**Background**

An online hobby brand wants a camera quadcopter with propeller guards for first-time pilots. Its returns come from three things: pieces cracked in the parcel, propellers and arms broken in the first week, and motors that burn out after a jam. Owners should be able to mend most of this at home with spare parts.

**Goals**

- Fly for 7.5 minutes on one charge, at an average draw of 95 W.
- Lift at least 1.4 times its own weight at full throttle.
- Film to a standard microSD card (15 x 11 x 1 mm) that comes out without tools. The camera tilts from level to at least 25 degrees down.
- Survive a flat landing at 2 m/s, and a bump into a flat wall at 1.5 m/s.
- Stop a jammed rotor before anything overheats.
- Let the owner change the battery without tools, and propellers, guards, legs and drives with one small cross-head screwdriver.
- Arrive whole after a 0.8 m drop in its carton. The owner may fit a few pieces.

**Constraints**

- Volume: 100,000 a year.
- Cost: at most 50 US dollars ex works, for a shelf price near 130.
- Size: at most 550 x 550 x 210 mm, ready to fly with guards on.
- Flying mass: at most 750 g.
- Use: outdoors in dry weather, 0 to 35 °C, from paving and mown lawn.
- It answers the brand's 2.4 GHz handset.
- It charges on the brand's 7.4 V balance charger, which takes a three-pin plug at 2.5 mm pitch.
- The battery must have passed UN 38.3 for shipping.

## Design

**What the flight asks**

I budget 600 g. A first piece-by-piece estimate comes nearer 660 g, so I size the lift for that: 1.6 N a rotor in hover. At 1.4 times the weight each rotor must give 2.3 N; I aim for 2.5 N.

A landing at 2 m/s brings 0.5 x 0.65 x 2² = 1.3 J, or 0.33 J a leg. If a leg gives 8 mm, its peak force is 2 x 0.33 / 0.008, about 80 N. A wall at 1.5 m/s brings 0.7 J, which the guards and arms must take by bending.

**Four large propellers in an X**

Big, slow propellers save the battery. I choose 230 mm across, with axes 252 mm apart, which leaves 22 mm between tips. With guards the craft is 499 mm square. Propellers of 150 mm would make a smaller carton, but ideal hover power rises as 230/150, by half, and the flight falls to about 5 minutes.

A plus layout would put a leg in front of the lens. In the X, the front feet stand nearly 50 degrees off the lens axis. Diagonal pairs turn the same way, so their torques cancel and yaw comes from speed differences.

**Brushed motors and one gear stage**

Brushless motors need four speed controllers, and the 50-dollar aim speaks against them. Brushed motors need one transistor each.

A full-throttle rotor takes 40 mN m at 5,100 rpm. The motor gives 1.37 mN m per ampere, so direct drive would need 29 A, and it stalls at 7.4 V / 0.4 ohm = 18.5 A. A brass pinion of 11 teeth on an acetal wheel of 66 gives 6 to 1. The motor then draws 5.6 A at 30,600 rpm and needs 4.4 V of back-voltage plus 5.6 x 0.4 = 2.2 V: 6.6 V of the 7.4, when cold. The tooth force is 40 / 13.2 = 3 N.

A carrier holds the motor and two 4 x 8 x 3 bearings, 17 mm apart, so one piece sets the gear centres. In hover the motor loses 3.7² x 0.4 = 5.5 W in its winding and about 2 W in friction. I estimate a rise of 65 K, so 100 °C on a hot day. ABS would soften there; the carrier is glass-filled nylon, and the pod has slots around and below the motor.

The shaft is 4 mm stainless steel. Thrust passes from the propeller through a twist-on collar into a cross pin, down the shaft to a clip and shim, and into the lower bearing. The spinner's keys stop the collar from turning back.

**A hollow X in two shells**

Separate arms would need a joint at the root, where bending is greatest. Two ABS shells, 1.2 mm thick and closed at a lapped seam, make hollow arms instead. The upper shell stops 136 mm out, where the arm is 25 mm wide, and a separate cap covers each drive, so a drive can be changed without opening the hull. A screw ties the shells just beyond that break. I estimate the arm's first mode at 92 to 104 Hz; the rotors turn at up to 5,100 / 60 = 85 Hz. That margin needs a test, and the neck more ribs if it fails.

**Guards and legs that bend**

Both are polypropylene, which bends where ABS would crack. The guard ring lies 8 mm below the blade tips and reaches 8.5 mm beyond them, on three ribbed spokes. A closed cage would protect fingers too, but adds weight in the airflow. First-time pilots will reach near turning blades, and open guards do not stop them. So the controller holds the motors off, after switching on and after every stop, until the pilot gives a deliberate start command; the throttle alone does not start them. A label on the hull's flat top and the manual say to keep hands away until the rotors stand still. Turning blades stay within reach, so the buyer must still say whether a cage is needed.

Each guard and leg is held by two screws, so both can travel beside the hull in the carton. The landing force acts about 55 mm outside the leg's head and pulls the inner screw with about 80 x 55 / 23.5 = 190 N. That is the leg's critical joint. In a landing that drifts, the ground also drags the trailing feet outward, 125 mm below the joint. At a friction of 0.3 this adds 0.3 x 80 x 125 / 23.5 = 130 N, 320 N in all. If ABS shears at about 20 N/mm², the 4.4 mm of full thread holds 3.14 x 2 x 4.4 x 20 = 550 N, but the 1.2 mm floor round the boss only 3.14 x 4.7 x 1.2 x 20 = 350 N. That leaves too little for the screw's preload, so the floor there must be thickened, and the landing test must include a drift.

**Battery, camera and the crowded belly**

A two-cell pack of 2 Ah, 35 x 82 x 24 mm, lies at the centre under the main board. The camera takes the belly floor, so the pack leaves to the rear through an L-shaped door with a moulded latch. Foam at both ends holds the pack.

The camera slides on rails and snaps in. A motorised mount would cost money and mass; a screw squeezing two 6 mm friction faces is enough. A 35 g camera at 30 degrees asks for 0.035 x 9.81 x 27.5 x 0.5 = 5 mN m, and a clamp of 20 N gives about 27 mN m at a friction of 0.3.

**Processes at 100,000 a year**

At this volume moulds pay, and nearly every plastic piece is injection moulded. That asks for draft, even walls and few slides: the vents of the upper shell and caps draw straight up, and the door draws rearward so that its folded latch needs no slide. Pinions are turned and hobbed; shafts are cold headed, then ground. Motors, bearings, pack, connectors, camera module and screws are bought.

**Wires, and a rotor that jams**

The board floats on four silicone grommets, away from gear noise. Motor wires run along one side of each arm and light wires along the other, in notches clear of the screw posts. A quarter-wave wire serves the 2.4 GHz link.

Each motor has a 7 A fuse and a 10 milliohm shunt, amplified 20 times: 1.1 V at full throttle and 3.2 V jammed. At hover duty a jam might not blow the fuse, so the controller's limit follows the duty and stops the motor after 0.3 s.

**Putting it together and taking it apart**

Drives are built on the bench. The door, switch and battery tray go into the lower shell, then lights, drives and board. The upper shell closes over them and takes its label; caps, cups, guards, legs and propellers follow, and the camera and battery come last.

To change a drive, the owner takes off the propeller, cup and cap, pulls one plug and undoes two carrier screws. The foot stands under one of the cup's screws, so with a long screwdriver the leg comes off first. A guard or leg needs two screws.

**Check against the brief**

- Size: met, 499 x 499 x 208 mm of 550 x 550 x 210.
- Mass: 600 g budgeted, about 660 g estimated; within 750 g, to be weighed.
- Flight time: 14.8 Wh x 0.8 / 95 W = 7.5 minutes, with a fifth of the charge left. There is no slack, so it is to be tested.
- Lift: 4 x 2.5 N against 6.5 N is 1.54 with cold motors. At 100 °C the winding has about 0.52 ohm and needs 4.4 + 2.9 = 7.3 V, so 1.4 isn't shown until the loaded pack's voltage is worked out and thrust tested.
- Tilt: met, 30 degrees against 25. Card: it leaves through a slot in the camera's tail, but its end lies just inside the skin, so removal by fingernail is to be tested.
- Landing at 2 m/s: to be tested once the floor round the leg screws' bosses is thickened, above all the inner leg screws.
- Wall at 1.5 m/s: to be tested. A flat wall meets the ring first, but a hard bump can bend a guard into its blade, and a post can enter the gap of some 200 mm between two guards. How far 0.7 J bends the guards must be worked out, and the spokes stiffened if blades touch.
- Paving: met, with 36 mm under the camera. Mown lawn: missed where the grass is longer than about 36 mm, the camera's clearance at full tilt (41.5 mm level). Legs 18 mm shorter would clear only half of that. Longer ones would clear more, but only 2 mm of the permitted height is left, and side loads would pull their screws harder. Many lawns are left longer than 36 mm, so the camera must sit higher or the buyer name a grass height; landing and take-off on one are to be tested.
- Jammed rotor: to be tested with the firmware.
- Battery without tools: met, by latch and plug. Other repairs with one screwdriver: met, all cross-head screws.
- Carton drop, once a carton is drawn, and running at 35 °C: to be tested. At 0 °C plain polypropylene turns brittle: guards and legs need an impact grade, and the flight must be timed cold.
- Handset: aerial fitted, link to be tested. Charger: met, by the pack's three-pin balance plug at 2.5 mm.
- UN 38.3: the pack's test report is still to be obtained.
- Cost: not costed; quotes must show the 50 dollars before release. Brushed motors, the hand-set camera and moulds with few slides serve it.

design.py (build123d, millimetres) builds the pieces and their assembly, and ends with product, the parts list, where each made piece names the folder of its shop programs. Its other words: bodies: what moves as one, the first standing still; joins: how the copies of a body hold; joints: a tree, each at 0 in the pose drawn; after: joints that move first; holds_by: the pair that keeps a setting, or hand, or load; stops: copies that meet at the end of a range; couples: gears, screws, belts and cables; cables: drawn only; order: each copy with the way it comes from, and how far; show: about six seconds of the product at work; comes_out: pulls right out; limbs: a latch, tab or flap that bends as part of its piece; yearly: how many are made in a year; spec: the ratings, loads, sizes and flows of such a product; turn: leaves its place by turning; drives: what moves each axis; balances: it walks, flies, swims or balances. Part 1 of 3:

FILE: design.py
"""Camera quadcopter with propeller guards: four geared brushed drives in a moulded X shell."""

import math
from bisect import bisect
from functools import cache
from itertools import accumulate

from build123d import *


# Heights count from the seam of the shells. In an arm's frame x runs outward; in a pod's frame it starts at the rotor.
SEAM = 154  # above the floor
ROTOR = 126  # rotor axes, in x and y
REACH = ROTOR * math.sqrt(2)
ARMS = (225, 315, 45, 135)  # front right, front left, rear left, rear right
BLADE_ANGLES = (152, 210, 315, 46)
WALL = 1.2
CORNER, ROOT = WALL / 2, WALL / 3  # inside radii: between walls, and at the roots of ribs and bosses
SHUT_OFF = 4  # degrees at which the halves of a mould meet beside a window
PLAY = 0.15  # between moulded pieces
LAP, LAP_HEIGHT, LAP_PLAY = 0.5, 1, PLAY

# 2 mm tapping screws
PILOT, CLEAR, BOSS, WELL, WELL_TUBE, WELL_FLOOR = 1.7, 2.2, 4.5, 4.4, 6.6, 1.5
WELL_CORNER = 0.2  # the radius that a screw's head leaves room for
SHORT, LONG = 6, 8

# The airframe from the waist to the rotor: seam (along, half width), ridge and keel (along, half width, height)
HULL = [
    (37.5, 37.5, 19.5, 19.5, 29, 22, 22, -30),
    (50, 29.5, 36, 9.5, 27.5, 42, 12, -29.5),
    (66, 24, 58, 5.5, 23.5, 62, 5.5, -27),
    (84, 19.5, 81, 4, 19, 83, 3.5, -24),
    (102, 16, 101, 3.5, 15.5, 102, 3, -21),
    (120, 13.5, 120, 2.5, 12.5, 120, 3, -17.5),
    (136, 12.5, 136, 2, 11.5, 136, 3, -15),
    (146, 13, 146, 2, 14, 146, 4, -14.5),
    (156, 16, 156, 3, 20, 156, 6.5, -14.5),
    (167, 19.5, 167, 5, 24.5, 167, 9, -14.5),
    (REACH, 21, REACH, 6, 26, REACH, 10, -14.5),
]
NECK_ROW = 6  # where the upper shell ends and the pod cap begins
NECK, POD_R, CROWN = HULL[NECK_ROW][0], HULL[-1][1], HULL[0][4]
SHELL_VENTS = [(73 + 3.2 * k, 17.4 - 0.8 * k) for k in range(4)]
SHELL_VENT_SILL = 4.5
KEEL_VENTS = [((75, 13.5), (72, 16.5)), ((81, 11.5), (75.5, 17)), ((87, 11.5), (83, 15.5)), ((92, 12), (90.5, 14))]
KEEL_PANEL = [(68, 17), (72, 19.5), (95, 14.8), (95, 10.5), (76, 9.8)]
WINDOW_AT, WINDOW_LONG, WINDOW_WIDE, WINDOW_Z = 115, 6.5, 18, 10.2  # the triangle on each arm, before its corners are rounded
DIMPLE_AT, DIMPLE_D, DIMPLE_Z = 128.5, 2.4, 11.1
TIE_AT, TIE_SPIGOT, TIE_Z, TIE_TOP, TIE_WEB = 141.5, 4.3, -5.2, 10.1, 122  # the screw that ties the shells at the neck
COMB_AT, COMB_Y, COMB_TOP, COMB_DEEP = 70, 7, -1, 4  # notches that hold the wires clear of the screw post
WAIST_SCREWS = [(x, y) for x in (-47, 47) for y in (-21, 21)]
LABEL = (28, 18, 0.2)  # on the flat top of the hull

# Belly, switch pod and camera seat
BELLY_Z, BELLY_HALF, BELLY_FLARE = -44, 28.5, 27
BELLY_ACROSS = (0, 15, 30, 48)
BELLY_ENDS = [(1, 52.6, 55.6, 62.5, 72), (-15, 51.8, 54, 59.3, 66.5), (-30, 49.9, 51.5, 55, 60.5), (-46, 47.2, 48, 50.2, 54)]  # height, then y at each place across
SWITCH_POD = (-41.5, -22, -25, 17)  # x, x, y, y
SWITCH_POD_Z, SWITCH_X, SWITCH_Y, SWITCH_TRAVEL, JACK_Y = -46, -33.5, -12, 3, 4.5
SWITCH_EAR, JACK_EAR, EAR_Z = 7.5, 6.5, -40
SEAT_Z, SEAT_HALF, RAIL_HALF, RAIL_Y, SEAT_Y = -48, 14.2, 11.2, (-11, 11), (-30, 24)
STOP_Y, STOP_D, CATCH_Y, DRAIN = 20, 12, -24, (18, -10.5)
CATCH_BARB, CATCH_THICK, CATCH_GAP, CATCH_HALF = 1, 1.5, 1, 4
PAD_AT, PAD_LONG, PAD_WIDE, PAD_Z, PAD_BLEND, LEG_SCREW = 73, 32, 16, -29, 1.5, 9

# Battery door
DOOR_HALF, DOOR_TOP, DOOR_EDGE, FLOOR_EDGE, DOOR_SLOPE = 21.5, -7, 33.8, 31.7, 4
PIVOT_Y, PIVOT_Z, PIVOT_D, PIVOT_END, DOOR_OPEN = 35, -40.8, 2.4, 24.3, 90
LATCH_HALF, LATCH_ROOT, LATCH_BEND, LATCH_LEAF, LATCH_TIP = 5.5, -14.4, 37.5, 2, 55.5
LATCH_R, LATCH_FACE, LATCH_CATCH, LATCH_HOOK, LATCH_PRESS = 3.5, 51, 50.3, 1.3, 8
STOP_WEB = 1.2  # the ribs behind the pack's cushion
RECESS_HALF, RECESS_TOP, RECESS_FLOOR = 6.5, -2.2, 51.7  # for the finger, over the latch
CATCH_RIB = RECESS_HALF + 2  # half the length of the rib behind it

# Battery, tray and main board
BATTERY, BATTERY_Y, BATTERY_Z = (35, 82, 24), -2.5, -39
BATTERY_REAR = BATTERY_Y + BATTERY[1] / 2
CUSHION, CUSHION_SQUEEZED, CUSHION_Z = (24, 10, 3), 2.2, (-27, -33.5)  # foam at each end of the pack; heights at the front and on the door
TRAY_HALF, TRAY_ROOF, TRAY_FOOT, TRAY_WIDE, TRAY_END_DRAFT = 18.2, -14.5, -35, 28.5, 3
TRAY_Y = (BATTERY_Y - BATTERY[1] / 2 - CUSHION_SQUEEZED - WALL - 0.4, 36.5)
TRAY_SCREWS = [(x, y) for x in (-24.5, 24.5) for y in (-31, 21.5)]
COLLAR_BORE, COLLAR_D, COLLAR_HIGH = BOSS + 0.3, BOSS + 2.3, 1.2  # it locates a piece on a boss
POWER_PLUG, POWER_MOUTH, POWER_ANGLE = (14, 10.2, 5.2, 6.5), (24, 40, -24.6), 135  # XT30 (length, width, height, depth of the mouth), aimed out of the door
POWER_SCREW, POWER_PEG = (-8, 8), (-12.2, 7.8)  # in the socket's ear
BOARD, BOARD_Y, BOARD_Z, FOAM, FOAM_THICK = (52, 80, 1.2), -4, -6, 7, 4
GROMMET_D, GROMMET_WAIST, GROMMET_BORE, GROMMET_LIP, GROMMET_SQUEEZED = 8, 6, 4, 3, 2.7
MOUNT_Z = (BOARD_Z - GROMMET_SQUEEZED, BOARD_Z + BOARD[2] + GROMMET_SQUEEZED)  # foot and top of the grommets' posts

# Places on the main board, in its own frame
BOARD_HOLES = [(x, y) for x in (-13.5, 13.5) for y in (-33.5, 33.5)]
BAROMETER, AERIAL, PANEL_HEADER, BATTERY_PADS = (13, -8), (23, -20), (-22, -13), (0, 36.8)
AERIAL_LONG = 29  # a quarter wave at 2.4 GHz
CHANNELS, MOTOR_PADS_Y, LIGHT_HEADERS, LIGHT_HEADERS_Y = (-18, 18, 6, -6), 18.5, (-21.8, 21.8, 4.3, -4.3), -35.5  # x for each arm
PH_PITCH = 2  # JST PH

# Light lens and light board
LENS_ENDS, LENS_TOP, LENS_SCREW = ((100.5, 9), (131, 7.5)), -7, 88
LENS_RINGS = [(0, -13, 0), (0.2, -16.5, 9), (1, -19.3, 9), (2.8, -21.8, 9), (5, -23.2, 9), (6.5, -23.5, 9)]  # inset, height, slope
LENS_GROOVES, LENS_RIBS = range(96, 135, 2), (-4.5, -1.5, 1.5, 4.5)
LIGHT_BOARD = (62, 9, 0.8)
LIGHT_AT, LIGHT_WIRES = (LENS_SCREW + TIE_AT) / 2, -20.5
LIGHT_HOLES = [(LENS_SCREW, CLEAR), (TIE_AT, TIE_SPIGOT + 0.3)]  # along the arm, diameter

# Pod cap and motor cup
CAP_TOP, CAP_COLLAR, POD_FLOOR, CUP_Z = 22.5, 25.4, -13, -27
CAP_WINDOWS, CAP_WINDOW_WIDE, CAP_WINDOW_R, CAP_SILL = (45, -45, 117, -117), 12.5, 15.8, 9
CAP_VENTS = [(-30, 7.3), (-25, 8), (-20, 9)]
CAP_DISC_AT, CAP_DISC_D, CAP_DISC_HIGH = -35, 9.5, 0.7
CAP_SCREWS, CAP_PEGS = [(2.6, 16.6), (2.6, -16.6)], [(-22, 13.5), (-22, -13.5)]
NECK_SCREW, CUP_SCREW, GUARD_SCREWS = (-29.5, 0), (12, 0), [(9, 8), (9, -8)]
CUP_RIM, CUP_BASE = ((-23, 10.5), (0, 15.2)), ((-18.5, 9.5), (-1.5, 9.5))
CUP_SLOTS, CUP_FLOOR_SLOTS = (-17, -10.5, -4), (-18, -10.5, -3)
CUP_EARS, CUP_EAR_D, CUP_EAR_THICK, CUP_PEG = [(16.2, 0), (-14.6, 13.5), (-14.6, -13.5)], 3.6, 1, 1.2
MOTOR_PLUG, MOTOR_MOUTH, MOTOR_GROOVE = (9, 7, 4.4, 4), (143, 5.9, -1.5), 5  # on edge, in reach once the pod cap is off

# Drive
MODULE, PINION_TEETH, GEAR_TEETH, SHIFT = 0.4, 11, 66, 0.3
CENTRES = MODULE * (PINION_TEETH + GEAR_TEETH) / 2
MOTOR_D, MOTOR_FLATS, MOTOR_LONG, MOTOR_Z, MOTOR_SCREW, MOTOR_SHAFT, MOTOR_BOSS = 20, 15, 29, 7, 6, 2, 6.1
PLATE, TRAY_R, TRAY_RIM = 1.5, 14.2, 11
CARRIER_SCREWS = [(-11, 13.3), (-11, -13.3)]
SHAFT_D, BEARING_D, BEARING_W, BEARING_Z = 4, 8, 3, (-11, 6)  # MR84
GEAR_Z, GEAR_FACE, PINION_Z, PINION_FACE = 11.5, 4, 11, 5
SHAFT_ENDS, KNURL_D, KNURL_Z = (-13.5, 47), 4.2, (11.4, 16.4)
SHIM, CLIP_D, CLIP_THICK = 0.3, 3.2, 0.6  # DIN 6799
END_PLAY, HUB_PLAY, BACKLASH = 0.2, 0.4, 0.11
FLANGE_D, FLANGE_THICK = 5.4, 1.2  # of the shaft: it stands on the upper bearing, and the gear is pressed down on it
FLANGE_Z = (BEARING_Z[1] + BEARING_W + END_PLAY, BEARING_Z[1] + BEARING_W + END_PLAY + FLANGE_THICK)

# Propeller: radius, leading edge, trailing edge, rise over the chord, thickness
BLADE = [(4, 4.5, -4.5, 3, 3.6), (10, 6.5, -7.5, 5.2, 3.4), (20, 10.5, -11.5, 8.2, 2.7), (32, 12.2, -14, 9.2, 2.2), (45, 11.5, -13.5, 7.8, 1.9),
         (60, 10, -12, 6.2, 1.7), (90, 7.8, -9.2, 3.5, 1.4), (116, 5.7, -6.5, 1.8, 1.1)]
PROP_R, BLADE_Z, BLADE_EDGE = 115, 32, 0.6
HUB_D, HUB_Z, SPIGOT_D, SPIGOT_TOP, COLLAR_TOP = 14.4, (26.5, 34), 7, 36.7, 37.2
HUB_BORE, HUB_LAND = SHAFT_D + 0.02, 5.8
DRIVE_PIN, DRIVE_PIN_LONG, DRIVE_PIN_Z, KEY_THICK = 1.5, 10, 35.6, 1.6
SPINNER_D, SPINNER_NECK, SPINNER_TOP, SPINNER_SCREW_Z, SPINNER_SEAT = 14.4, 40, 54, 43, 3.3

# Guard: radius and height of its underside
GUARD_R, GUARD_RING, GUARD_SPOKE, GUARD_HIGH, GUARD_ANGLE = 123.5, 4.5, 3.6, 5, 54
GUARD_RISE = [(24, -5.3), (42, -4.4), (62, -1), (82, 4), (102, 10.7), (119, 17.5)]
GUARD_ROOT_R, GUARD_TONGUE = 22, (5.8, 12)
GUARD_RIB, GUARD_FACE, GUARD_KEEL, GUARD_EYE_R, GUARD_EYE_D, GUARD_FORK = 1.5, 1.8, 1.2, 114, 4.5, 3  # ribs under the bars

# Leg: height above the floor, inner and outer edge along the arm, half width
LEG = [(9, 132.5, 144, 6), (25, 130, 142.3, 6), (42, 126.5, 139.5, 6), (61, 118.5, 131.5, 6.3), (75, 109.5, 124, 6.7), (87, 99, 117, 7.1), (94, 88.5, 112, 7.4),
       (100, 76, 107.5, 7.6), (107, 65.5, 102, 7.8), (116, 60, 95, 8), (125, 57.5, 87.5, 8)]
FOOT, FOOT_RIM = (131, 153.5, 14.5), 2
GROOVE_ENDS, GROOVE_BEAD = ((18, 3.3), (117, 4.9)), 0.5
LEG_CORE = [(102, 77, 82, 4), (104, 74, 83.2, 4.9), (108, 68, 84.3, 5.5), (116, 62.5, 85, 5.9), (125, 59.6, 85.3, 6.1)]
GROOVE_FLOOR = [(8, 136), (25, 132.7), (42, 129), (61, 121), (75, 112.5), (87, 102.5), (96, 91), (106, 88), (124, 87)]

# Camera: radius along its axis, from the nose
CAMERA_Z, CAMERA_Y, TILT_Z, TILT = -91.5, 2, -64, 30
CAMERA = [(-31, 15), (-22, 19), (-10, 22.2), (4, 23.4), (17, 22), (26, 18.5), (30, 14)]
BEZEL_D, BEZEL_THICK, BEZEL_NECK, EYE_D = 29.5, 2.2, 22, 13
CAMERA_FLAT, CHEEK_IN, CHEEK_OUT, TONGUE_HALF, FRICTION_D = -21, 8.3, 12.3, 6.8, 6
TILT_SCREW, TILT_HEAD, TILT_HOLE, HEAD_SEAT, NUT_SEAT = 25, 5.6, 2.6, -11.1, 9.5  # ISO 10642 M2.5, with 4.4 of thread for the lock nut
CAMERA_LEAD, LEAD_D, LEAD_HOLE, LEAD_SEAT = (0, 18), 2.2, 6.8, (19.2, 20.6)  # the jack plug passes the hole
LEAD_HEADER, LEAD_PITCH = (-12, 0), 1.25
CAMERA_SCREWS = [(x, y) for x in (-17, 17) for y in (-15, 15)]
CAMERA_LAP, CAMERA_LIP = 24, 0.8  # half the length and the height of the lip between the shells
BRACKET_HALF, BRACKET_Y, BRACKET_Z, RAIL_PLAY = 14, (-14, 13.8), -58, 0.25
BRACKET_TOP = BELLY_Z - RAIL_PLAY

UP, DOWN = (Align.CENTER, Align.CENTER, Align.MIN), (Align.CENTER, Align.CENTER, Align.MAX)


# ---------------------------------------------------------------- shapes that several pieces use

def tan(degrees):
    return math.tan(math.radians(degrees))


def polar(r, degrees):
    return r * math.cos(math.radians(degrees)), r * math.sin(math.radians(degrees))


def block(x0, x1, y0, y1, z0, z1):
    return Solid.make_box(abs(x1 - x0), abs(y1 - y0), abs(z1 - z0), Plane((min(x0, x1), min(y0, y1), min(z0, z1))))


def pin(at, z0, z1, d):
    return Solid.make_cylinder(d / 2, abs(z1 - z0), Plane((*at, min(z0, z1))))


def post(at, root, tip, d, draft=0.6):
    """A boss or core pin along z, d across at its tip and wider toward its root."""
    return Solid.make_cone(d / 2 + abs(tip - root) * tan(draft), d / 2, abs(tip - root), Plane((*at, root), z_dir=(0, 0, tip - root)))


def round_tipped(core, end, radius):
    """A core pin whose lower (0) or upper (-1) end is rounded."""
    return core.fillet(radius, core.edges().group_by(Axis.Z)[end])


def pilot(at, mouth, end):
    """The drafted hole for a tapping screw."""
    return post(at, mouth, end, PILOT - 2 * abs(end - mouth) * tan(0.6))


def rib(a, b, root, tip, thick=0.9, draft=0.6):
    """A drafted wall from a to b."""
    run = Vector(*b) - Vector(*a)
    side, foot = Vector(-run.Y, run.X).normalized(), thick / 2 + abs(tip - root) * tan(draft)
    corners = [Vector(*a, z) + side * w for w, z in ((-foot, root), (foot, root), (thick / 2, tip), (-thick / 2, tip))]
    return Solid.extrude(Face(Wire.make_polygon(corners)), run)


def slot(a, b, z0, z1, wide):
    """A round-ended slot along z."""
    run = Vector(*b) - Vector(*a)
    place = Location((*a, z0), (0, 0, math.degrees(math.atan2(run.Y, run.X))))
    return Solid.extrude(Face(egg(((0, wide / 2), (run.length, wide / 2)))), (0, 0, z1 - z0)).moved(place)


def egg(ends, inset=0.0, z=0.0):
    """Two arcs (x, radius) and their tangents."""
    (x0, r0), (x1, r1) = [(x, r - inset) for x, r in ends]
    cos = (r0 - r1) / (x1 - x0)
    a, b, c, d = [(x + r * cos, side * r * math.sqrt(1 - cos * cos), z) for x, r, side in ((x0, r0, 1), (x0, r0, -1), (x1, r1, -1), (x1, r1, 1))]
    return Wire([Edge.make_three_point_arc(a, (x0 - r0, 0, z), b), Edge.make_line(b, c), Edge.make_three_point_arc(c, (x1 + r1, 0, z), d), Edge.make_line(d, a)])


def on_arms(shapes, along=0.0):
    """Features of one arm, repeated on all four."""
    return [s.moved(Rot(0, 0, a) * Pos(along, 0)) for a in ARMS for s in shapes]


def both_sides(shapes):
    return [*shapes, *(s.mirror(Plane.XZ) for s in shapes)]


def sharp_edges(shape, inside=True, least=30):
    """The edges at which two faces of a shape meet in an inside corner, or else an outside one, of more than least degrees."""
    first, found = {}, []
    for face in shape.faces():
        for edge in face.edges():
            other = first.setdefault(edge, face)
            if other is not face:
                a, b = face.normal_at(edge @ 0.5), other.normal_at(edge @ 0.5)
                if a.get_angle(b) > least and (a.cross(b).dot(edge % 0.5) < 0) == inside:
                    found.append(edge)
    return found


def between(rows, knots, u):
    """The row at u on a smooth curve through the given rows."""
    def slope(k):
        pairs = [(j, knots[j + 1] - knots[j]) for j in (k - 1, k) if 0 <= j < len(rows) - 1]
        return [sum((rows[j + 1][i] - rows[j][i]) / h ** 2 for j, h in pairs) / sum(1 / h for _, h in pairs) for i in range(len(rows[0]))]
    k = min(max(bisect(knots, u) - 1, 0), len(rows) - 2)
    h = knots[k + 1] - knots[k]
    t = (u - knots[k]) / h
    return [(1 + 2 * t) * (1 - t) ** 2 * a + t * (1 - t) ** 2 * h * p + t * t * (3 - 2 * t) * b + t * t * (t - 1) * h * q
            for a, b, p, q in zip(rows[k], rows[k + 1], slope(k), slope(k + 1))]


def steps(first, last, count):
    return [first + (last - first) * k / count for k in range(count + 1)]


def resampled(rows, count):
    knots = [r[0] for r in rows]
    return [between(rows, knots, u) for u in steps(knots[0], knots[-1], count)]


# ---------------------------------------------------------------- the airframe's skin

def swapped(r):
    return r[1], r[0], r[3], r[2], r[4], r[6], r[5], r[7]


# One flank runs from a rotor through the waist to the next rotor; a last row, mirrored about the rotor, makes it meet the pod square.
BEYOND = tuple(2 * REACH - v if i in (0, 2, 5) else v for i, v in enumerate(HULL[-2]))
FLANK = [*map(swapped, [BEYOND, *HULL[:0:-1]]), *HULL, BEYOND]
RUN = [0, *accumulate(math.dist(a[:2], b[:2]) for a, b in zip(FLANK, FLANK[1:]))]
RUN = [u - RUN[-1] / 2 for u in RUN]
AT_NECK, AT_ROTOR = RUN[len(HULL) + NECK_ROW], RUN[-2]


def seam_point(u, inset):
    here, before, after = (Vector(*between(FLANK, RUN, u + du)[:2]) for du in (0, -0.05, 0.05))
    way = (after - before).normalized() if abs(abs(u) - AT_NECK) > 1e-6 and abs(abs(u) - AT_ROTOR) > 1e-6 else Vector(1, 0) if u > 0 else Vector(0, -1)
    return here + Vector(way.Y, -way.X) * inset


def flank_section(u, side, inset):
    """From the seam up to the ridge (side 1) or down to the keel (side -1), leaning in for draft."""
    row = between(FLANK, RUN, u)
    x, y, z = row[2:5] if side > 0 else row[5:8]
    climb = (between(FLANK, RUN, u + 0.5)[4 if side > 0 else 7] - between(FLANK, RUN, u - 0.5)[4 if side > 0 else 7])
    start, high = seam_point(u, inset), Vector(0, 0, z - side * inset * math.hypot(1, climb))
    run = Vector(x, y) - start
    full, crease = (0.53, 0.11) if side > 0 else (0.64, 0.02)
    return Edge.make_bezier(start, start + run * 0.02 + high * full, start + run * 0.42 + high * (1 - crease), start + run + high)


def edge_near(face, point):
    return min(face.edges(), key=lambda e: (e.position_at(0.5) - point).length)


def flank(first, last, count, side, inset):
    """A flank through its sections, with its edges: seam, ridge, first and last section."""
    grid = [[curve.geom_adaptor().Value(v).Coord() for v in steps(0, 1, 8)] for curve in (flank_section(u, side, inset) for u in steps(first, last, count))]
    face = Face.make_surface_from_array_of_points(grid, tol=0.03, min_deg=3, max_deg=3)
    return face, *(edge_near(face, Vector(grid[i][j])) for i, j in ((count // 2, 0), (count // 2, -1), (0, 4), (-1, 4)))


def arm_end(section, round_end):
    """The faces that close an arm, square or round the rotor, and their edge in the seam."""
    other, ends = section.mirror(Plane.XZ), sorted((section @ 0, section @ 1), key=lambda p: abs(p.Z))
    foot, across = (Edge.make_line(p, (p.X, -p.Y, p.Z)) for p in ends)
    if not round_end:
        return [Face(Wire([section, across, other, foot]))], foot
    foot, top = (Edge.make_three_point_arc(p, (REACH + p.Y, 0, p.Z), (p.X, -p.Y, p.Z)) for p in ends)
    return [Face.revolve(other, 180, Axis((REACH, 0, 0), (0, 0, 1))), Face(Wire([across, top]))], foot


def sewn(faces):
    return Solid(Shell(faces)).fix()


@cache
def hull(side, inset=0.0):
    """The X-shaped body above or below the seam: four flanks, a strip along each arm and a flat middle."""
    face, seam, ridge, _, section = flank(0, AT_NECK if side > 0 else AT_ROTOR, 24 if side > 0 else 36, side, inset)
    closing, foot = arm_end(section, side < 0)
    strip = Face.make_surface_from_curves(ridge, ridge.mirror(Plane.XZ))
    middle = Face(Wire.make_polygon([min(ridge @ 0, ridge @ 1, key=lambda p: p.X).rotate(Axis.Z, a) for a in sorted(ARMS)]))
    turned = lambda shapes: [s.rotate(Axis.Z, a) for a in ARMS for s in shapes]
    return sewn([*turned([*both_sides([face]), strip, *closing]), middle, Face(Wire(turned([*both_sides([seam]), foot])))])


@cache
def dome(inset=0.0):
    """The pod above the seam, from the neck outward, in the pod's frame."""
    face, seam, ridge, neck, section = flank(AT_NECK, AT_ROTOR, 12, 1, inset)
    (nose, foot), (back, line) = arm_end(section, True), arm_end(neck, False)
    faces = [*both_sides([face]), Face.make_surface_from_curves(ridge, ridge.mirror(Plane.XZ)), *nose, *back, Face(Wire([*both_sides([seam]), foot, line]))]
    return (sewn(faces) - block(0, 300, -50, 50, CAP_TOP - inset, 50)).solid().moved(Pos(-REACH, 0))


@cache
def plan(inset):
    """The outline of the airframe in the seam."""
    side = Edge.make_spline([seam_point(u, inset) for u in steps(-AT_ROTOR, AT_ROTOR, 44)])
    nose = Edge.make_three_point_arc(side @ 1, (REACH + POD_R - inset, 0), (REACH, inset - POD_R))
    return Face(Wire([e.rotate(Axis.Z, a) for a in ARMS for e in (side, nose)]))


@cache
def belly(inset=0.0, corner=0.0):
    """The battery box: flared sides, and hollow ends that follow the waist."""
    low, knee, top = BELLY_Z + inset, PAD_Z + 12, -1.5
    half = lambda z: BELLY_HALF + (z - BELLY_Z) * tan(BELLY_FLARE) - inset / math.cos(math.radians(BELLY_FLARE))
    plans = []
    for z, *ys in BELLY_ENDS:
        points = [(x, y - inset * math.hypot(1, 2 * (y - ys[0]) / max(x, 30)), z) for x, y in zip(BELLY_ACROSS, ys)]
        end = Edge.make_spline([(-x, y, z) for x, y, z in points[:0:-1]] + points, parameters=list(range(7)))
        other = end.rotate(Axis.Z, 180)
        plans.append(Wire([end, Edge.make_line(end @ 1, other @ 0), other, Edge.make_line(other @ 1, end @ 0)]))
    with BuildPart() as box:
        with BuildSketch(Plane.XZ) as front:
            Polygon((-half(low), low), (half(low), low), (half(knee), knee), (half(knee), top), (-half(knee), top), (-half(knee), knee), align=None)
            fillet(front.vertices().group_by(Axis.Y)[0], 7 - inset)
        extrude(amount=80, both=True)
        add(Solid.make_loft(plans), mode=Mode.INTERSECT)
        split(bisect_by=Plane((0, FLOOR_EDGE, low), z_dir=(0, -tan(DOOR_SLOPE), 1)))
        fillet([e for e in box.edges() if e.geom_type == GeomType.BSPLINE and e.center().Y < -40 and e.center().Z < knee - 1], 3 - inset)
        if corner:
            fillet([e for e in sharp_edges(box.part, False) if e.center().Y > 40 and e.center().Z < knee - 1], corner)
    return box.part.solid()


@cache
def underside(inset=0.0, corner=0.0):
    """The lower shell as one solid: hull, flat pod floors, belly, leg pads and switch pod. corner rounds the room inside it."""
    x0, x1, y0, y1 = SWITCH_POD
    with BuildPart() as flat:
        with BuildSketch(Plane.XZ):
            Polygon((CUP_RIM[0][0] - CUP_RIM[0][1] - 8.5 - inset / 4, POD_FLOOR + inset - 4), (30, POD_FLOOR + inset - 4), (30, POD_FLOOR + inset),
                    (CUP_RIM[0][0] - CUP_RIM[0][1] - 0.5 - inset / 4, POD_FLOOR + inset), align=None)
        extrude(amount=25, both=True)
    with BuildPart() as pad:
        with BuildSketch(Plane.XY.offset(PAD_Z + 13)):
            SlotOverall(PAD_LONG + 1.4 - 2 * inset, PAD_WIDE + 1.4 - 2 * inset)
        extrude(amount=inset - 13 if corner else -19, taper=3)
        if corner:
            fillet(pad.edges().group_by(Axis.Z)[0], corner)
    with BuildPart() as body:
        add([hull(-1, inset), *on_arms([pad.part], PAD_AT)])
        if not inset:  # the pads blend into the arms
            flanks = [f for f in body.faces() if f.center().Z < PAD_Z + 3 and 0.01 < -f.normal_at().Z < 0.1]
            fillet([e for f in flanks for e in f.edges() if e.geom_type == GeomType.BSPLINE], PAD_BLEND)
        if not corner:
            add(on_arms([block(-PAD_LONG / 2 - 2, PAD_LONG, -PAD_WIDE, PAD_WIDE, PAD_Z + inset, PAD_Z - 10)], PAD_AT), mode=Mode.SUBTRACT)
        add(on_arms([flat.part], REACH), mode=Mode.SUBTRACT)
        add(belly(inset, corner))
        with BuildSketch(Plane.XY.offset(SWITCH_POD_Z + 24)):
            with Locations(((x0 + x1) / 2, (y0 + y1) / 2)):
                RectangleRounded(x1 - x0 + 1.6 - 2 * inset, y1 - y0 + 1.6 - 2 * inset, 6 - inset)
        extrude(amount=inset - 24, taper=2)
        if corner:
            fillet(body.edges().group_by(Axis.Z)[0], corner)
    return body.part.solid()


def notch(at, heading, sill, wide, radius, reach=9.0, high=22.0):
    """A window or vent that steel forms from above: open toward heading, with a rounded sill, drafted cheeks and a leaning back."""
    lean = high * tan(2.5)
    outline = Face(Wire.make_polygon([(0, -wide / 2, 0), (0, wide / 2, 0), (0, wide / 2 + lean, high), (0, -wide / 2 - lean, high)]))
    outline = outline.fillet_2d(radius, outline.vertices().group_by(Axis.Z)[0])
    steel = Solid.extrude(outline.moved(Pos(-2, 0)), (reach + 2, 0, 0)).split(Plane((0, 0, 6), z_dir=(1, 0, tan(4))))
    return steel.moved(Location((*at, sill), (0, 0, heading)))


def triangle(grow, z):
    """The outline of the arm window."""
    corners = Face(Wire.make_polygon([(WINDOW_AT, -WINDOW_WIDE / 2, z), (WINDOW_AT + WINDOW_LONG, 0, z), (WINDOW_AT, WINDOW_WIDE / 2, z)]))
    outline = corners.fillet_2d(1.2, corners.vertices()).outer_wire()
    return Face(outline.offset_2d(grow) if grow else outline)


def rod(start, way, long, d):
    return Solid.make_cylinder(d / 2, long, Plane(start, z_dir=way))


def well(at, mouth, seat):
    """A screw's well, and the hole through its floor."""
    inward = math.copysign(1, seat - mouth)
    return [post(at, mouth, seat, WELL), pin(at, seat - inward, seat + 4 * inward, CLEAR)]


def locator(at, z):
    """A collar under a piece that drops over a boss, with a lead-in."""
    low = z - COLLAR_HIGH
    return pin(at, low, z, COLLAR_D) - pin(at, low, z, COLLAR_BORE) - post(at, low, low + 0.3, COLLAR_BORE, 45)


def board_mounts():
    return [(x, y + BOARD_Y) for x, y in BOARD_HOLES]


# ---------------------------------------------------------------- airframe

def shell_vents():
    return on_arms(both_sides([notch(at, 110, SHELL_VENT_SILL, 1.2, 0.5, 7) for at in SHELL_VENTS]))


def window_pocket(grow, z):
    return Solid.extrude(triangle(grow, z), (0, 0, 10))


def make_upper_shell():
    tie, tie_foot = (TIE_AT, 0), LENS_TOP + LIGHT_BOARD[2] + 0.1
    with BuildPart() as room:
        add(hull(1, WALL))
        extrude(plan(LAP), LAP_HEIGHT + 0.2, dir=(0, 0, 1))  # rebate for the lower shell's lip
        add(on_arms([post((PAD_AT, 0), CROWN, 0, BOSS), rib((PAD_AT, -22), (PAD_AT, 22), CROWN, 15.5), window_pocket(1, WINDOW_Z - 1)]), mode=Mode.SUBTRACT)
        add(on_arms([rib((x, -20), (x, 20), z + 8, z) for x, z in ((98, 11), (127, 6))]), mode=Mode.SUBTRACT)
        add([post(at, CROWN, 0, BOSS) for at in WAIST_SCREWS], mode=Mode.SUBTRACT)
    with BuildPart() as neck:  # under the pod cap, a braced well reaches down to the lower shell
        add([block(DIMPLE_AT - 1.5, NECK, -2.5, 2.5, 8.8, 10.7), block(NECK - 1, TIE_AT, -2.5, 2.5, 8.8, TIE_TOP), post(tie, TIE_TOP, tie_foot, WELL_TUBE)])
        with BuildSketch(Plane.XZ):
            Polygon((TIE_WEB, 12), (TIE_WEB, 9), (TIE_AT - 5, TIE_Z + 1), (TIE_AT, TIE_Z + 1), (TIE_AT, 9), (NECK - 1, 9), (NECK - 1, 10.6), (DIMPLE_AT, 10.9), align=None)
        add(extrude(amount=1, both=True, mode=Mode.PRIVATE) & rib((TIE_WEB - 1, 0), tie, 12.5, TIE_Z))
        add([*well(tie, TIE_TOP + 0.1, TIE_Z + WELL_FLOOR), pin(tie, tie_foot, TIE_Z, TIE_SPIGOT + 0.3), post(tie, tie_foot, tie_foot + 0.3, TIE_SPIGOT + 0.3, 40)], mode=Mode.SUBTRACT)
    with BuildPart() as shell:
        add(hull(1))
        add(room.part, mode=Mode.SUBTRACT)
        add(on_arms([neck.part]))
        add([*shell_vents(), *on_arms([window_pocket(0, WINDOW_Z), window_pocket(-0.9, WINDOW_Z - 2), pin((DIMPLE_AT, 0), DIMPLE_Z, CROWN, DIMPLE_D)])], mode=Mode.SUBTRACT)  # each window lies on a ledge
        add([*on_arms([pilot((PAD_AT, 0), 0, 18)]), *(pilot(at, 0, 16) for at in WAIST_SCREWS)], mode=Mode.SUBTRACT)
    return shell.part


def door_outline(grow):
    """The door as seen from behind, drawn forward to its lower edge."""
    edge = FLOOR_EDGE if grow else DOOR_EDGE
    rims = [Face(Wire.make_polygon([(x * (DOOR_HALF + g), y, z) for x, z in ((-1, -50), (1, -50), (1, DOOR_TOP + g), (-1, DOOR_TOP + g))]))
            for y, g in ((edge, grow), (62, grow or (edge - 62) * tan(0.7)))]
    return Solid.make_loft([rim.fillet_2d(8 + grow, rim.vertices().group_by(Axis.Z)[-1]).outer_wire() for rim in rims], ruled=True)


def lower_wells():
    """Place, mouth and seat of each screw that is driven from below."""
    arm = [((PAD_AT, 0), PAD_Z - 1, -WELL_FLOOR), *(((REACH + x, y), POD_FLOOR - 1, -WELL_FLOOR) for x, y in CAP_SCREWS),
           *(((REACH + x, y), POD_FLOOR - 1, GUARD_RISE[0][1] - WELL_FLOOR) for x, y in GUARD_SCREWS)]
    turned = [(tuple(Vector(*at).rotate(Axis.Z, a))[:2], mouth, seat) for a in ARMS for at, mouth, seat in arm]
    return turned + [(at, PAD_Z - 1, -WELL_FLOOR) for at in WAIST_SCREWS]


def rail_windows():
    """Windows over the camera rails, so that their lips draw straight; three sides lean, for the steel to shut off."""
    low, high = SEAT_Z + 1.3, BELLY_Z + WALL + 1
    rims = [Wire.make_polygon([(x, y, z) for x, y in ((RAIL_HALF - 0.1 - g, RAIL_Y[0] - g), (SEAT_HALF, RAIL_Y[0] - g), (SEAT_HALF, RAIL_Y[1] + g), (RAIL_HALF - 0.1 - g, RAIL_Y[1] + g))])
            for z, g in ((low, 0), (high, (high - low) * tan(SHUT_OFF)))]
    window = Solid.make_loft(rims, ruled=True)
    return [window, window.mirror(Plane.YZ)]


def finger_recess(grow=0.0):
    """The arched recess over the latch; its floor leans for draft."""
    low, high, half = DOOR_TOP - 1, RECESS_TOP + grow, RECESS_HALF + grow
    outline = Face(Wire.make_polygon([(x, RECESS_FLOOR - grow + (z - DOOR_TOP) * tan(5), z) for x, z in ((-half - 0.4, low), (half + 0.4, low), (half, high), (-half, high))]))
    return Solid.extrude(outline.fillet_2d(3, outline.vertices().group_by(Axis.Z)[-1]), (0, 4, 0))


def motor_socket_seat():
    """The notch that takes the groove of a motor's socket."""
    (x, y, z), (_, wide, thick, _) = MOTOR_MOUTH, MOTOR_PLUG
    return block(x - MOTOR_GROOVE - 1, x - MOTOR_GROOVE + 1, y + 0.5, y + thick - 0.5, z - wide / 2 + 0.6, 2)


def make_lower_shell():
    floor, guard_seat = BELLY_Z + WALL, GUARD_RISE[0][1]
    leg_screws, socket_x, tab_seat = [(PAD_AT + way * LEG_SCREW, 0) for way in (-1, 1)], MOTOR_MOUTH[0] - MOTOR_GROOVE, LENS_TOP - WALL
    switch_screws = [(SWITCH_X, y) for y in (SWITCH_Y - SWITCH_EAR, SWITCH_Y + SWITCH_EAR, JACK_Y + JACK_EAR)]
    carrier_x, carrier_web = CARRIER_SCREWS[0][0], -1.5
    bosses = [*(post(at, PAD_Z - 1, 0, WELL_TUBE) for at in WAIST_SCREWS), *(post(at, BELLY_Z, TRAY_FOOT, BOSS) for at in TRAY_SCREWS),
              *(post(at, SWITCH_POD_Z, EAR_Z, BOSS) for at in switch_screws), *on_arms([post(CUP_SCREW, POD_FLOOR, guard_seat, BOSS)], REACH)]
    rooted = [  # bosses and ribs, with the height up to which their roots are rounded
        (bosses, 0),
        ([rib((x, -50), (x, 29), BELLY_Z, BATTERY_Z) for x in (-8.5, 8.5)], BATTERY_Z),
        (on_arms([rib((COMB_AT, -24), (COMB_AT, 24), PAD_Z, COMB_TOP), post((PAD_AT, 0), PAD_Z - 1, 0, WELL_TUBE)]), COMB_TOP),
        (on_arms([*(post(at, PAD_Z, PAD_Z + 8, BOSS) for at in leg_screws), post((LENS_SCREW, 0), PAD_Z, tab_seat, BOSS)]), 0),
        (on_arms([rib((TIE_AT, -14), (TIE_AT, 14), -16, tab_seat)]), tab_seat),
        (on_arms([rib((socket_x, MOTOR_MOUTH[1] - 1.1), (socket_x, 14), -16, 0, 0.8)]), 0),
        (on_arms(both_sides([rib((-28, 6.5), (-28, 16), POD_FLOOR, -5.5)]), REACH), -5.5),
        (on_arms([*(post(at, POD_FLOOR, 0, BOSS) for at in CARRIER_SCREWS), *both_sides([rib((carrier_x, 14), (carrier_x, 21), POD_FLOOR, carrier_web)])], REACH), carrier_web),
        (on_arms([post(at, POD_FLOOR - 1, guard_seat, WELL_TUBE) for at in GUARD_SCREWS], REACH), 0)]
    with BuildPart() as room:
        add(underside(WALL, CORNER))
        for features, top in rooted:
            add(features, mode=Mode.SUBTRACT)
            fillet([e for e in room.edges(Select.NEW) if e.center().Z < top - 0.1], ROOT)
        add(on_arms([post((TIE_AT, 0), PAD_Z, TIE_Z, TIE_SPIGOT), rib((TIE_AT, 0), (TIE_AT + 3.8, 0), -16, tab_seat)]), mode=Mode.SUBTRACT)
        add(on_arms([*(post(at, POD_FLOOR - 1, 0, WELL_TUBE) for at in CAP_SCREWS), *(post(at, POD_FLOOR, 0, 2.04) for at in CAP_PEGS)], REACH), mode=Mode.SUBTRACT)
        add(on_arms([motor_socket_seat(), *both_sides([rib((COMB_AT - 1, COMB_Y), (COMB_AT + 1, COMB_Y), COMB_TOP + 1, COMB_TOP - COMB_DEEP, 1.8, 2)])]))
        add(rib((-CATCH_RIB, LATCH_CATCH + 2.3), (CATCH_RIB, LATCH_CATCH + 2.3), DOOR_TOP, -0.5, 4, 1), mode=Mode.SUBTRACT)  # the latch hooks behind this
        add([rib((way * (DOOR_HALF + 1.9), PIVOT_Y - 2.6), (way * (DOOR_HALF + 1.9), PIVOT_Y + 2.6), BELLY_Z, PIVOT_Z + PIVOT_D / 2 + 0.1, 2.4) for way in (-1, 1)], mode=Mode.SUBTRACT)
        add(round_tipped(post((0, STOP_Y), floor + 1, SEAT_Z + WALL, STOP_D - 2 * WALL, 3), 0, CORNER))
    with BuildPart() as seat:  # the channel that takes the camera bracket
        with BuildSketch(Plane.YZ.offset(SEAT_HALF)):
            Polygon((SEAT_Y[0], BELLY_Z + 0.5), (SEAT_Y[0] + 8, SEAT_Z), (SEAT_Y[1] - 3, SEAT_Z), (SEAT_Y[1], BELLY_Z + 0.5), align=None)
        extrude(amount=2)
        add(block(RAIL_HALF, SEAT_HALF, RAIL_Y[0] + 0.3, RAIL_Y[1] - 0.3, SEAT_Z, SEAT_Z + 1.3))
        mirror(about=Plane.YZ)
    with BuildPart() as panel:  # a shallow recess round the vents
        with BuildSketch(Plane.XY.offset(PAD_Z - 1)) as outline:
            Polygon(*KEEL_PANEL[::-1], align=None)
            fillet(outline.vertices(), 1.5)
        extrude(amount=-PAD_Z - 1, dir=(0, 0, 1))
    with BuildPart() as motor_way:
        with BuildSketch(Plane.XY.offset(POD_FLOOR - 1)):
            with Locations((-CENTRES, 0)):
                RectangleRounded(MOTOR_D + 2.8, MOTOR_FLATS + 5, 4)
            SlotOverall(16, 13)
        extrude(amount=WALL + 1.1)
    with BuildPart() as guard_way:
        with BuildSketch(Plane.XY.offset(guard_seat)):
            with Locations((guard_shoulder() - PLAY, 0)):
                Rectangle(20, 50, align=(Align.MIN, Align.CENTER))
        extrude(amount=10)
    with BuildPart() as shell:
        add(underside())
        fillet(sharp_edges(shell.part, least=45), CORNER)  # where the belly and the switch pod meet the hull
        add(Compound(on_arms(both_sides([panel.part]))) - underside(0.25), mode=Mode.SUBTRACT)
        add([*seat.solids(), post((0, STOP_Y), BELLY_Z + 0.5, SEAT_Z, STOP_D, 3)])
        fillet(shell.edges(Select.NEW), ROOT)
        add(on_arms([post(at, POD_FLOOR + 4, POD_FLOOR, CUP_EAR_D, 3) + pin(at, POD_FLOOR, POD_FLOOR - CUP_EAR_THICK, CUP_PEG) for at in CUP_EARS], REACH))  # pegs for the cup's ears
        add(room.part, mode=Mode.SUBTRACT)
        with BuildSketch():  # lip inside the upper shell
            add(Face(plan(LAP + LAP_PLAY).outer_wire(), [plan(2 * LAP + LAP_PLAY).outer_wire()]))
            Rectangle(2 * NECK - 1, 2 * NECK - 1, rotation=45, mode=Mode.INTERSECT)
        extrude(amount=LAP_HEIGHT, dir=(0, 0, 1))
        add(on_arms([post(at, 0, 2, 2) for at in CAP_PEGS], REACH))
        add([s for at, mouth, seat_z in lower_wells() for bore, hole in [well(at, mouth, seat_z)] for s in (round_tipped(bore, -1, WELL_CORNER), hole)], mode=Mode.SUBTRACT)
        add([*on_arms([motor_way.part, guard_way.part, pin(NECK_SCREW, POD_FLOOR - 1, POD_FLOOR + 2, CLEAR), pilot(CUP_SCREW, POD_FLOOR - 0.5, guard_seat + 0.5),
                       *(pilot(at, 0, POD_FLOOR + 2) for at in CARRIER_SCREWS)], REACH),
             *on_arms([Solid.extrude(Face(egg(LENS_ENDS, -PLAY, PAD_Z + 2)), (0, 0, LENS_TOP - PAD_Z - 2)),
                       *both_sides([slot(a, b, PAD_Z + 2, -6, 1.8) for a, b in KEEL_VENTS]),
                       *(pilot(at, PAD_Z, PAD_Z + 7.2) for at in leg_screws), pilot((LENS_SCREW, 0), LENS_TOP - WALL, -21), pilot((TIE_AT, 0), TIE_Z, -13.2)])], mode=Mode.SUBTRACT)
        add([door_outline(0.3), finger_recess(), *rail_windows(), block(-CATCH_HALF - 0.3, CATCH_HALF + 0.3, CATCH_Y - 1.8, CATCH_Y + 3.5, BELLY_Z - 1, floor + 0.5),
             pin(DRAIN, BELLY_Z - 1, floor + 0.5, 1.5),
             *(pilot(at, TRAY_FOOT, floor + 0.5) for at in TRAY_SCREWS),
             *(pilot(at, EAR_Z, SWITCH_POD_Z + 0.9) for at in switch_screws),
             block(SWITCH_X - 2.2, SWITCH_X + 2.2, SWITCH_Y - 3.8, SWITCH_Y + 3.8, SWITCH_POD_Z - 1, SWITCH_POD_Z + WALL + 0.5),
             pin((SWITCH_X, JACK_Y), SWITCH_POD_Z - 1, SWITCH_POD_Z + WALL + 0.5, 4.8)], mode=Mode.SUBTRACT)
        with BuildSketch(Plane.YZ):  # saddles of the door's pivots
            with Locations((PIVOT_Y, PIVOT_Z + 2)):
                SlotCenterToCenter(4, PIVOT_D + 0.2, rotation=90)
        extrude(amount=PIVOT_END + 0.5, both=True, mode=Mode.SUBTRACT)
    return shell.part


def latch_top():
    return LATCH_ROOT + 2 * LATCH_R


def latch_sides():
    """All between the latch's sides, which lean so that the steel in its fold shuts off."""
    front, widest = LATCH_BEND - LATCH_R - 1, LATCH_CATCH - 0.3
    side = [(LATCH_HALF - (widest - front) * tan(SHUT_OFF), front), (LATCH_HALF, widest), (LATCH_HALF - 0.1, LATCH_TIP + 1)]
    return Solid.extrude(Face(Wire.make_polygon([(x, y, -20) for x, y in [*side, *((-x, y) for x, y in side[::-1])]])), (0, 0, 20))


@cache
def door_room():
    """The space in front of the door, between its lugs."""
    with BuildPart() as room:
        add(underside(WALL) & block(-DOOR_HALF - 4, DOOR_HALF + 4, 25, 70, -50, -2))
        with BuildSketch(Plane.YZ.offset(DOOR_HALF - 3)):  # lugs of the pivots
            Polygon((PIVOT_Y, BELLY_Z), (55, BELLY_Z), (55, PIVOT_Z + 6), (PIVOT_Y, PIVOT_Z + 2.2), align=None)
        lug = extrude(amount=8, mode=Mode.PRIVATE).split(Plane((DOOR_HALF - 1.5, PIVOT_Y, 0), z_dir=(1, tan(0.7), 0)))
        add([lug, lug.mirror(Plane.YZ)], mode=Mode.SUBTRACT)
        fillet([e for e in sharp_edges(room.part, False) if e.center().Y > PIVOT_Y + 1 and abs(e.center().X) < DOOR_HALF + 2 and e.center().Z < PIVOT_Z + 6], CORNER)
    return room.part.solid()

def make_battery_door():
    top, hook, sill = latch_top(), DOOR_TOP + 0.3 + LATCH_HOOK, LATCH_ROOT + LATCH_LEAF - 0.2
    face, pitch = Plane.XZ.offset(-BATTERY_REAR - CUSHION_SQUEEZED).shift_origin((0, BATTERY_REAR + CUSHION_SQUEEZED, CUSHION_Z[1])), (CUSHION[0] - 0.4) / 4
    with BuildPart() as stop:  # four cells that back the pack's cushion
        with BuildSketch(face):
            RectangleRounded(4 * pitch + STOP_WEB, CUSHION[1], 1 + STOP_WEB)
        extrude(amount=-12, taper=-0.6)
        with BuildSketch(face), GridLocations(pitch, 0, 4, 1):
            RectangleRounded(pitch - STOP_WEB, CUSHION[1] - 2 * STOP_WEB, 1)
        extrude(amount=-12, taper=0.6, mode=Mode.SUBTRACT)
    with BuildPart() as door:
        add(underside() & door_outline(0))
        add(door_room(), mode=Mode.SUBTRACT)
        add(stop.part & underside(WALL / 2))
        fillet(door.edges(Select.NEW), ROOT)
        with BuildSketch(Plane.YZ) as spring:  # folded spring with its hook and finger tab
            with Locations((LATCH_BEND, LATCH_ROOT + LATCH_R)):
                Circle(LATCH_R)
                Circle(LATCH_R - LATCH_LEAF, mode=Mode.SUBTRACT)
                Rectangle(10, 10, align=(Align.MIN, Align.CENTER), mode=Mode.SUBTRACT)
            Polygon((LATCH_BEND, LATCH_ROOT), (LATCH_FACE + 0.3, LATCH_ROOT - 0.3), (LATCH_FACE + 0.3, sill), (LATCH_BEND, LATCH_ROOT + LATCH_LEAF), align=None)
            Polygon((LATCH_BEND, top - LATCH_LEAF), (LATCH_TIP, top - LATCH_LEAF + 0.3), (LATCH_TIP, top + 0.1), (LATCH_CATCH, top + 0.2),
                    (LATCH_CATCH, hook), (LATCH_CATCH - 0.7, hook), (LATCH_CATCH - 5, top + 0.15), (LATCH_BEND, top), align=None)
            fillet(spring.vertices().sort_by_distance((LATCH_CATCH, top))[0], ROOT)
        latch = extrude(amount=LATCH_HALF + 1, both=True, mode=Mode.PRIVATE) & latch_sides()
        add(block(-LATCH_HALF - 0.8, LATCH_HALF + 0.8, LATCH_BEND, 62, sill, 0), mode=Mode.SUBTRACT)
        add(latch)
        fillet([e for e in sharp_edges(door.part) if LATCH_ROOT - 1 < e.center().Z < sill - 0.5], CORNER)
        with BuildSketch(Plane.XY.offset(PIVOT_Z)) as pivot:  # a pivot on its cheek
            x0, x1 = DOOR_HALF - 1.4, DOOR_HALF - 0.1
            Polygon(*((x, PIVOT_Y + r) for x, r in ((x0, 0), (PIVOT_END, 0), (PIVOT_END, PIVOT_D / 2), (x1, PIVOT_D / 2), (x1, 2.2), (x0, 2.2))), align=None)
            fillet(pivot.vertices().sort_by_distance((x1, PIVOT_Y + PIVOT_D / 2))[0], CORNER)
        stub = revolve(axis=Axis((0, PIVOT_Y, PIVOT_Z), (1, 0, 0)), mode=Mode.PRIVATE)
        add([stub, stub.mirror(Plane.YZ)])
    return door.part


def tray_ends():
    """All between the tray's drafted ends."""
    top, middle = TRAY_ROOF + WALL, sum(TRAY_Y) / 2
    return rib((-40, middle), (40, middle), TRAY_FOOT, top, TRAY_Y[1] - TRAY_Y[0] - 2 * (top - TRAY_FOOT) * tan(TRAY_END_DRAFT), TRAY_END_DRAFT)


def pedestal_hollows(grow=0.0):
    return [post(at, TRAY_ROOF - 1, MOUNT_Z[0] - WALL + grow, GROMMET_D - 2 + 2 * grow, 1) for at in board_mounts()]


def make_battery_tray():
    top, lean, door_stop = TRAY_ROOF + WALL, (TRAY_ROOF - TRAY_FOOT) * tan(1), LATCH_BEND - LATCH_R - 0.25
    flange = TRAY_FOOT + WELL_FLOOR
    shelf, (screw, peg) = POWER_MOUTH[2], (tuple(Vector(*at).rotate(Axis.Z, POWER_ANGLE) + Vector(*POWER_MOUTH))[:2] for at in (POWER_SCREW, POWER_PEG))
    with BuildPart() as tunnel:  # shut at the front, where it takes the pack in a crash
        add(rib((0, TRAY_Y[0]), (0, TRAY_Y[1] + 1), TRAY_FOOT, TRAY_ROOF, 2 * TRAY_HALF, 1))
        add(tray_ends().moved(Pos(0, WALL)), mode=Mode.INTERSECT)
        fillet([e for e in tunnel.edges() if e.center().Z > TRAY_FOOT + 1 and e.center().Y < 0], CORNER)
    with BuildPart() as tray:
        with BuildSketch(Plane.XZ.offset(-TRAY_Y[1])) as section:
            Polygon((0, TRAY_FOOT), (TRAY_WIDE, TRAY_FOOT), (TRAY_WIDE, flange), (TRAY_HALF + WALL + lean, flange), (TRAY_HALF + WALL, top), (0, top), align=None)
            fillet(section.vertices().sort_by_distance((TRAY_HALF, flange))[0], CORNER)
            mirror(about=Plane.YZ)
        extrude(amount=TRAY_Y[1] - TRAY_Y[0])
        add(tray_ends(), mode=Mode.INTERSECT)
        fillet([e for e in tray.edges().group_by(Axis.Z)[-1] if e.center().Y < 0], CORNER + WALL / 2)
        add([post(at, top, MOUNT_Z[0], GROMMET_D + 0.4, 1) for at in board_mounts()])
        add([post(at, *MOUNT_Z, GROMMET_BORE - 0.14) for at in board_mounts()])  # the screws bottom on these, so that the board touches only rubber
        add(rib((-LATCH_HALF, door_stop - 0.7), (LATCH_HALF, door_stop - 0.7), top, LATCH_ROOT + LATCH_R + 1, 1.3))  # the shut door stops here
        add([rib((way * (DOOR_HALF + 1.9), PIVOT_Y - 1.5), (way * (DOOR_HALF + 1.9), TRAY_Y[1]), TRAY_FOOT, PIVOT_Z + PIVOT_D / 2 + 0.2, 2) for way in (-1, 1)])  # they close the saddles
        add([locator(at, TRAY_FOOT) for at in TRAY_SCREWS[::3]])
        add([post(screw, TRAY_FOOT + 1, shelf, BOSS), rib((TRAY_HALF, screw[1]), screw, TRAY_FOOT + 1, shelf), rib(screw, peg, TRAY_FOOT + 1, shelf),
             post(peg, TRAY_FOOT + 1, shelf, 2.2)])  # for the battery socket
        fillet([e for e in sharp_edges(tray.part) if flange - 0.1 < e.center().Z < shelf - 0.1], ROOT)
        add([tunnel.part, *pedestal_hollows()], mode=Mode.SUBTRACT)
        with BuildSketch(Plane.XY.offset(TRAY_ROOF)):
            with Locations((0, BOARD_Y)), GridLocations(11, 28, 3, 2):
                RectangleRounded(7.5, 24, 2)
        extrude(amount=WALL, mode=Mode.SUBTRACT)
        add([block(-TRAY_WIDE - 1, -TRAY_HALF - 4, *SWITCH_POD[2:], TRAY_FOOT - 1, TRAY_FOOT + 3), block(-7, 7, door_stop, 50, TRAY_ROOF, 0)], mode=Mode.SUBTRACT)  # room for switch and latch
        fillet([e for e in sharp_edges(tray.part) if e.geom_type == GeomType.CIRCLE and TRAY_ROOF < e.center().Z < MOUNT_Z[0] - WALL / 2], CORNER)  # in and round the pedestals
        fillet([e for e in sharp_edges(tray.part) if e.center().Z > MOUNT_Z[0] - WALL / 2], ROOT)
        add(pin(peg, shelf, shelf + 1.5, 1.5))
        add([*(pin(at, TRAY_FOOT, flange, CLEAR) for at in TRAY_SCREWS), pilot(screw, shelf, TRAY_FOOT + 1.2),
             *(pilot(at, MOUNT_Z[1], MOUNT_Z[0] - 0.2) for at in board_mounts())], mode=Mode.SUBTRACT)  # blind, so no screw reaches the cells
    return tray.part


def cap_openings():
    """The four windows and six vents of a pod cap."""
    back = post((0, 0), CAP_SILL - 1, CAP_TOP + 10, 2 * CAP_WINDOW_R - 1.8, 2)
    windows = [notch(polar(12, a), a, CAP_SILL, CAP_WINDOW_WIDE, 1.2, 11) - back for a in CAP_WINDOWS]
    return [*windows, *both_sides([notch(at, 125, 3.5, 1.5, 0.7, 9) for at in CAP_VENTS])]


def make_pod_cap():
    with BuildPart() as backs:  # walls behind the windows
        for z, inner, spread in ((CAP_SILL + 4, CAP_WINDOW_R - 1.1, 27), (CAP_TOP, CAP_WINDOW_R - 1.4, 29)):
            with BuildSketch(Plane.XY.offset(z)):
                with BuildLine():
                    arcs = [CenterArc((0, 0), r, -spread, 2 * spread) for r in (inner, CAP_WINDOW_R + 0.5 + (z - CAP_SILL - 4) * tan(1))]
                    for end in (0, 1):
                        Line(arcs[0] @ end, arcs[1] @ end)
                make_face()
        loft()
    with BuildPart() as room:
        add(dome(WALL))
        add([backs.part.rotate(Axis.Z, a) for a in CAP_WINDOWS], mode=Mode.SUBTRACT)
        add([*(post(at, CAP_TOP, PLATE, BOSS - 0.2) for at in CAP_SCREWS), *both_sides([rib((2.8, 18), (3.3, 21), CAP_TOP, PLATE + 0.5, 1.8)])], mode=Mode.SUBTRACT)
        x, y, z = MOTOR_MOUTH[0] - 2.5 - REACH, MOTOR_MOUTH[1], MOTOR_MOUTH[2] + MOTOR_PLUG[1] / 2 + PLAY
        add(rib((x, y), (x, 14), 12, z), mode=Mode.SUBTRACT)  # it keeps the motor's socket in its notch
    with BuildPart() as cap:
        add(dome())
        add(post((CAP_DISC_AT, 0), 5, 20, CAP_DISC_D - 0.5, 2) & dome().moved(Pos(0, 0, CAP_DISC_HIGH)))  # raised disc on the neck
        add(post((0, 0), CAP_TOP - 0.5, CAP_COLLAR, 10.2, 2))
        add(room.part, mode=Mode.SUBTRACT)
        add(post(NECK_SCREW, CAP_TOP, POD_FLOOR + WALL, BOSS - 0.5, 0.7) & (dome(WALL / 2) + pin(NECK_SCREW, POD_FLOOR, 1, 2 * BOSS)))
        add([*cap_openings(), block(NECK - REACH - 1, NECK - REACH + PLAY, -20, 20, -1, 20)], mode=Mode.SUBTRACT)
        add([post((0, 0), CAP_TOP - 2, CAP_COLLAR + 1, 7.9, 1), *(pin((-CENTRES + way * MOTOR_SCREW, 0), 15, CAP_COLLAR, 4) for way in (-1, 1)),
             *(pilot(at, PLATE, 12) for at in CAP_SCREWS), pilot(NECK_SCREW, POD_FLOOR + WALL, 3)], mode=Mode.SUBTRACT)
    return cap.part


def cup_body(inset):
    base = [(x, r + inset * (R - r) / (POD_FLOOR - CUP_Z)) for (x, r), (_, R) in zip(CUP_BASE, CUP_RIM)]
    body = Solid.make_loft([egg(base, inset, CUP_Z + inset), egg(CUP_RIM, inset, POD_FLOOR)], ruled=True)
    return body.fillet(2 - inset, body.edges().group_by(Axis.Z)[0])


def cup_slots():
    outlines = [Face(Wire.make_polygon([(x + dx, 6, z) for dx, z in ((0, -22.5), (2.6, -22.5), (0.4, -15), (-2.2, -15))])) for x in CUP_SLOTS]
    return [Solid.extrude(f, (0, 12, 0)) for f in outlines]


def make_motor_cup():
    screws = [NECK_SCREW, CUP_SCREW]
    with BuildPart() as room:
        add(cup_body(WALL))
        add([post(at, CUP_Z, POD_FLOOR, WELL + 1.9) for at in screws + GUARD_SCREWS], mode=Mode.SUBTRACT)
    with BuildPart() as cup:
        add(cup_body(0))
        add([pin(at, POD_FLOOR - CUP_EAR_THICK, POD_FLOOR, CUP_EAR_D) for at in CUP_EARS])
        add(room.part, mode=Mode.SUBTRACT)
        add([*(s for at in screws for s in well(at, CUP_Z - 1, POD_FLOOR - WALL)), *(post(at, CUP_Z - 1, POD_FLOOR + 1, WELL) for at in GUARD_SCREWS)], mode=Mode.SUBTRACT)
        add([*both_sides(cup_slots()), *(slot((x, -4), (x, 4), CUP_Z - 1, CUP_Z + WALL + 0.5, 3) for x in CUP_FLOOR_SLOTS)], mode=Mode.SUBTRACT)
        add(rib((CUP_RIM[0][0] - CUP_RIM[0][1], 0), NECK_SCREW, CUP_Z, POD_FLOOR - WALL - 0.5, WELL - 0.6), mode=Mode.SUBTRACT)  # opens the well, whose wall would run out to nothing
        add([pin(at, POD_FLOOR - CUP_EAR_THICK - 0.2, POD_FLOOR, CUP_PEG + 0.3) for at in CUP_EARS], mode=Mode.SUBTRACT)
    return cup.part


def lens_body(inset):
    """A bowl whose bottom rises with the arm."""
    middle, rings = (LENS_ENDS[0][0] + LENS_ENDS[1][0]) / 2, []
    for shrink, z, slope in [(-0.15, LENS_TOP, 0), *LENS_RINGS]:
        ends = [(x + way * 0.6 * max(shrink - 0.2, 0), r) for (x, r), way in zip(LENS_ENDS, (0.4, -1.5))]
        lift = inset * min(shrink / 4, 1) * (shrink > 0)
        flat = egg(ends, shrink + 0.15 + inset * max(1 - shrink / 6.5, 0))
        rings.append(flat.transform_geometry(Matrix([[1, 0, 0, 0], [0, 1, 0, 0], [tan(slope), 0, 1, z + lift - middle * tan(slope)], [0, 0, 0, 1]])))
    return Solid.make_loft(rings[2:]) + Solid.make_loft([rings[0], rings[2]], ruled=True)


def make_light_lens():
    with BuildPart() as ribs:  # ribs along the inside and grooves across the outside scatter the light
        add([rib((90, y), (140, y), -27, -14, 0.9, 0.7) for y in LENS_RIBS])
        add(lens_body(WALL + 0.7), mode=Mode.SUBTRACT)
    with BuildPart() as grooves:
        add([rib((x, -10), (x, 10), -27, -14.5, 0.7, 0.7) for x in LENS_GROOVES])
        add(lens_body(0.25), mode=Mode.SUBTRACT)
    with BuildPart() as room:
        add(lens_body(WALL + 0.3))
        add(ribs.part, mode=Mode.SUBTRACT)
    with BuildPart() as lens:
        add(lens_body(0))
        extrude(Face(egg(((LENS_SCREW, 2.8), (TIE_AT, 4)), z=LENS_TOP)), WALL, dir=(0, 0, -1))  # tabs
        add([room.part, grooves.part], mode=Mode.SUBTRACT)
        add([pin((x, 0), LENS_TOP - 2, LENS_TOP, d) for x, d in LIGHT_HOLES], mode=Mode.SUBTRACT)
    return lens.part


def make_arm_window():
    with BuildPart() as window:
        extrude(triangle(-0.1, WINDOW_Z), 10, dir=(0, 0, 1))
        add(hull(1).rotate(Axis.Z, 45), mode=Mode.INTERSECT)
    return window.part


def guard_shoulder():
    """Where the guard's root meets the wall of the pod."""
    return POD_R * math.cos(math.radians(GUARD_ANGLE + 7))
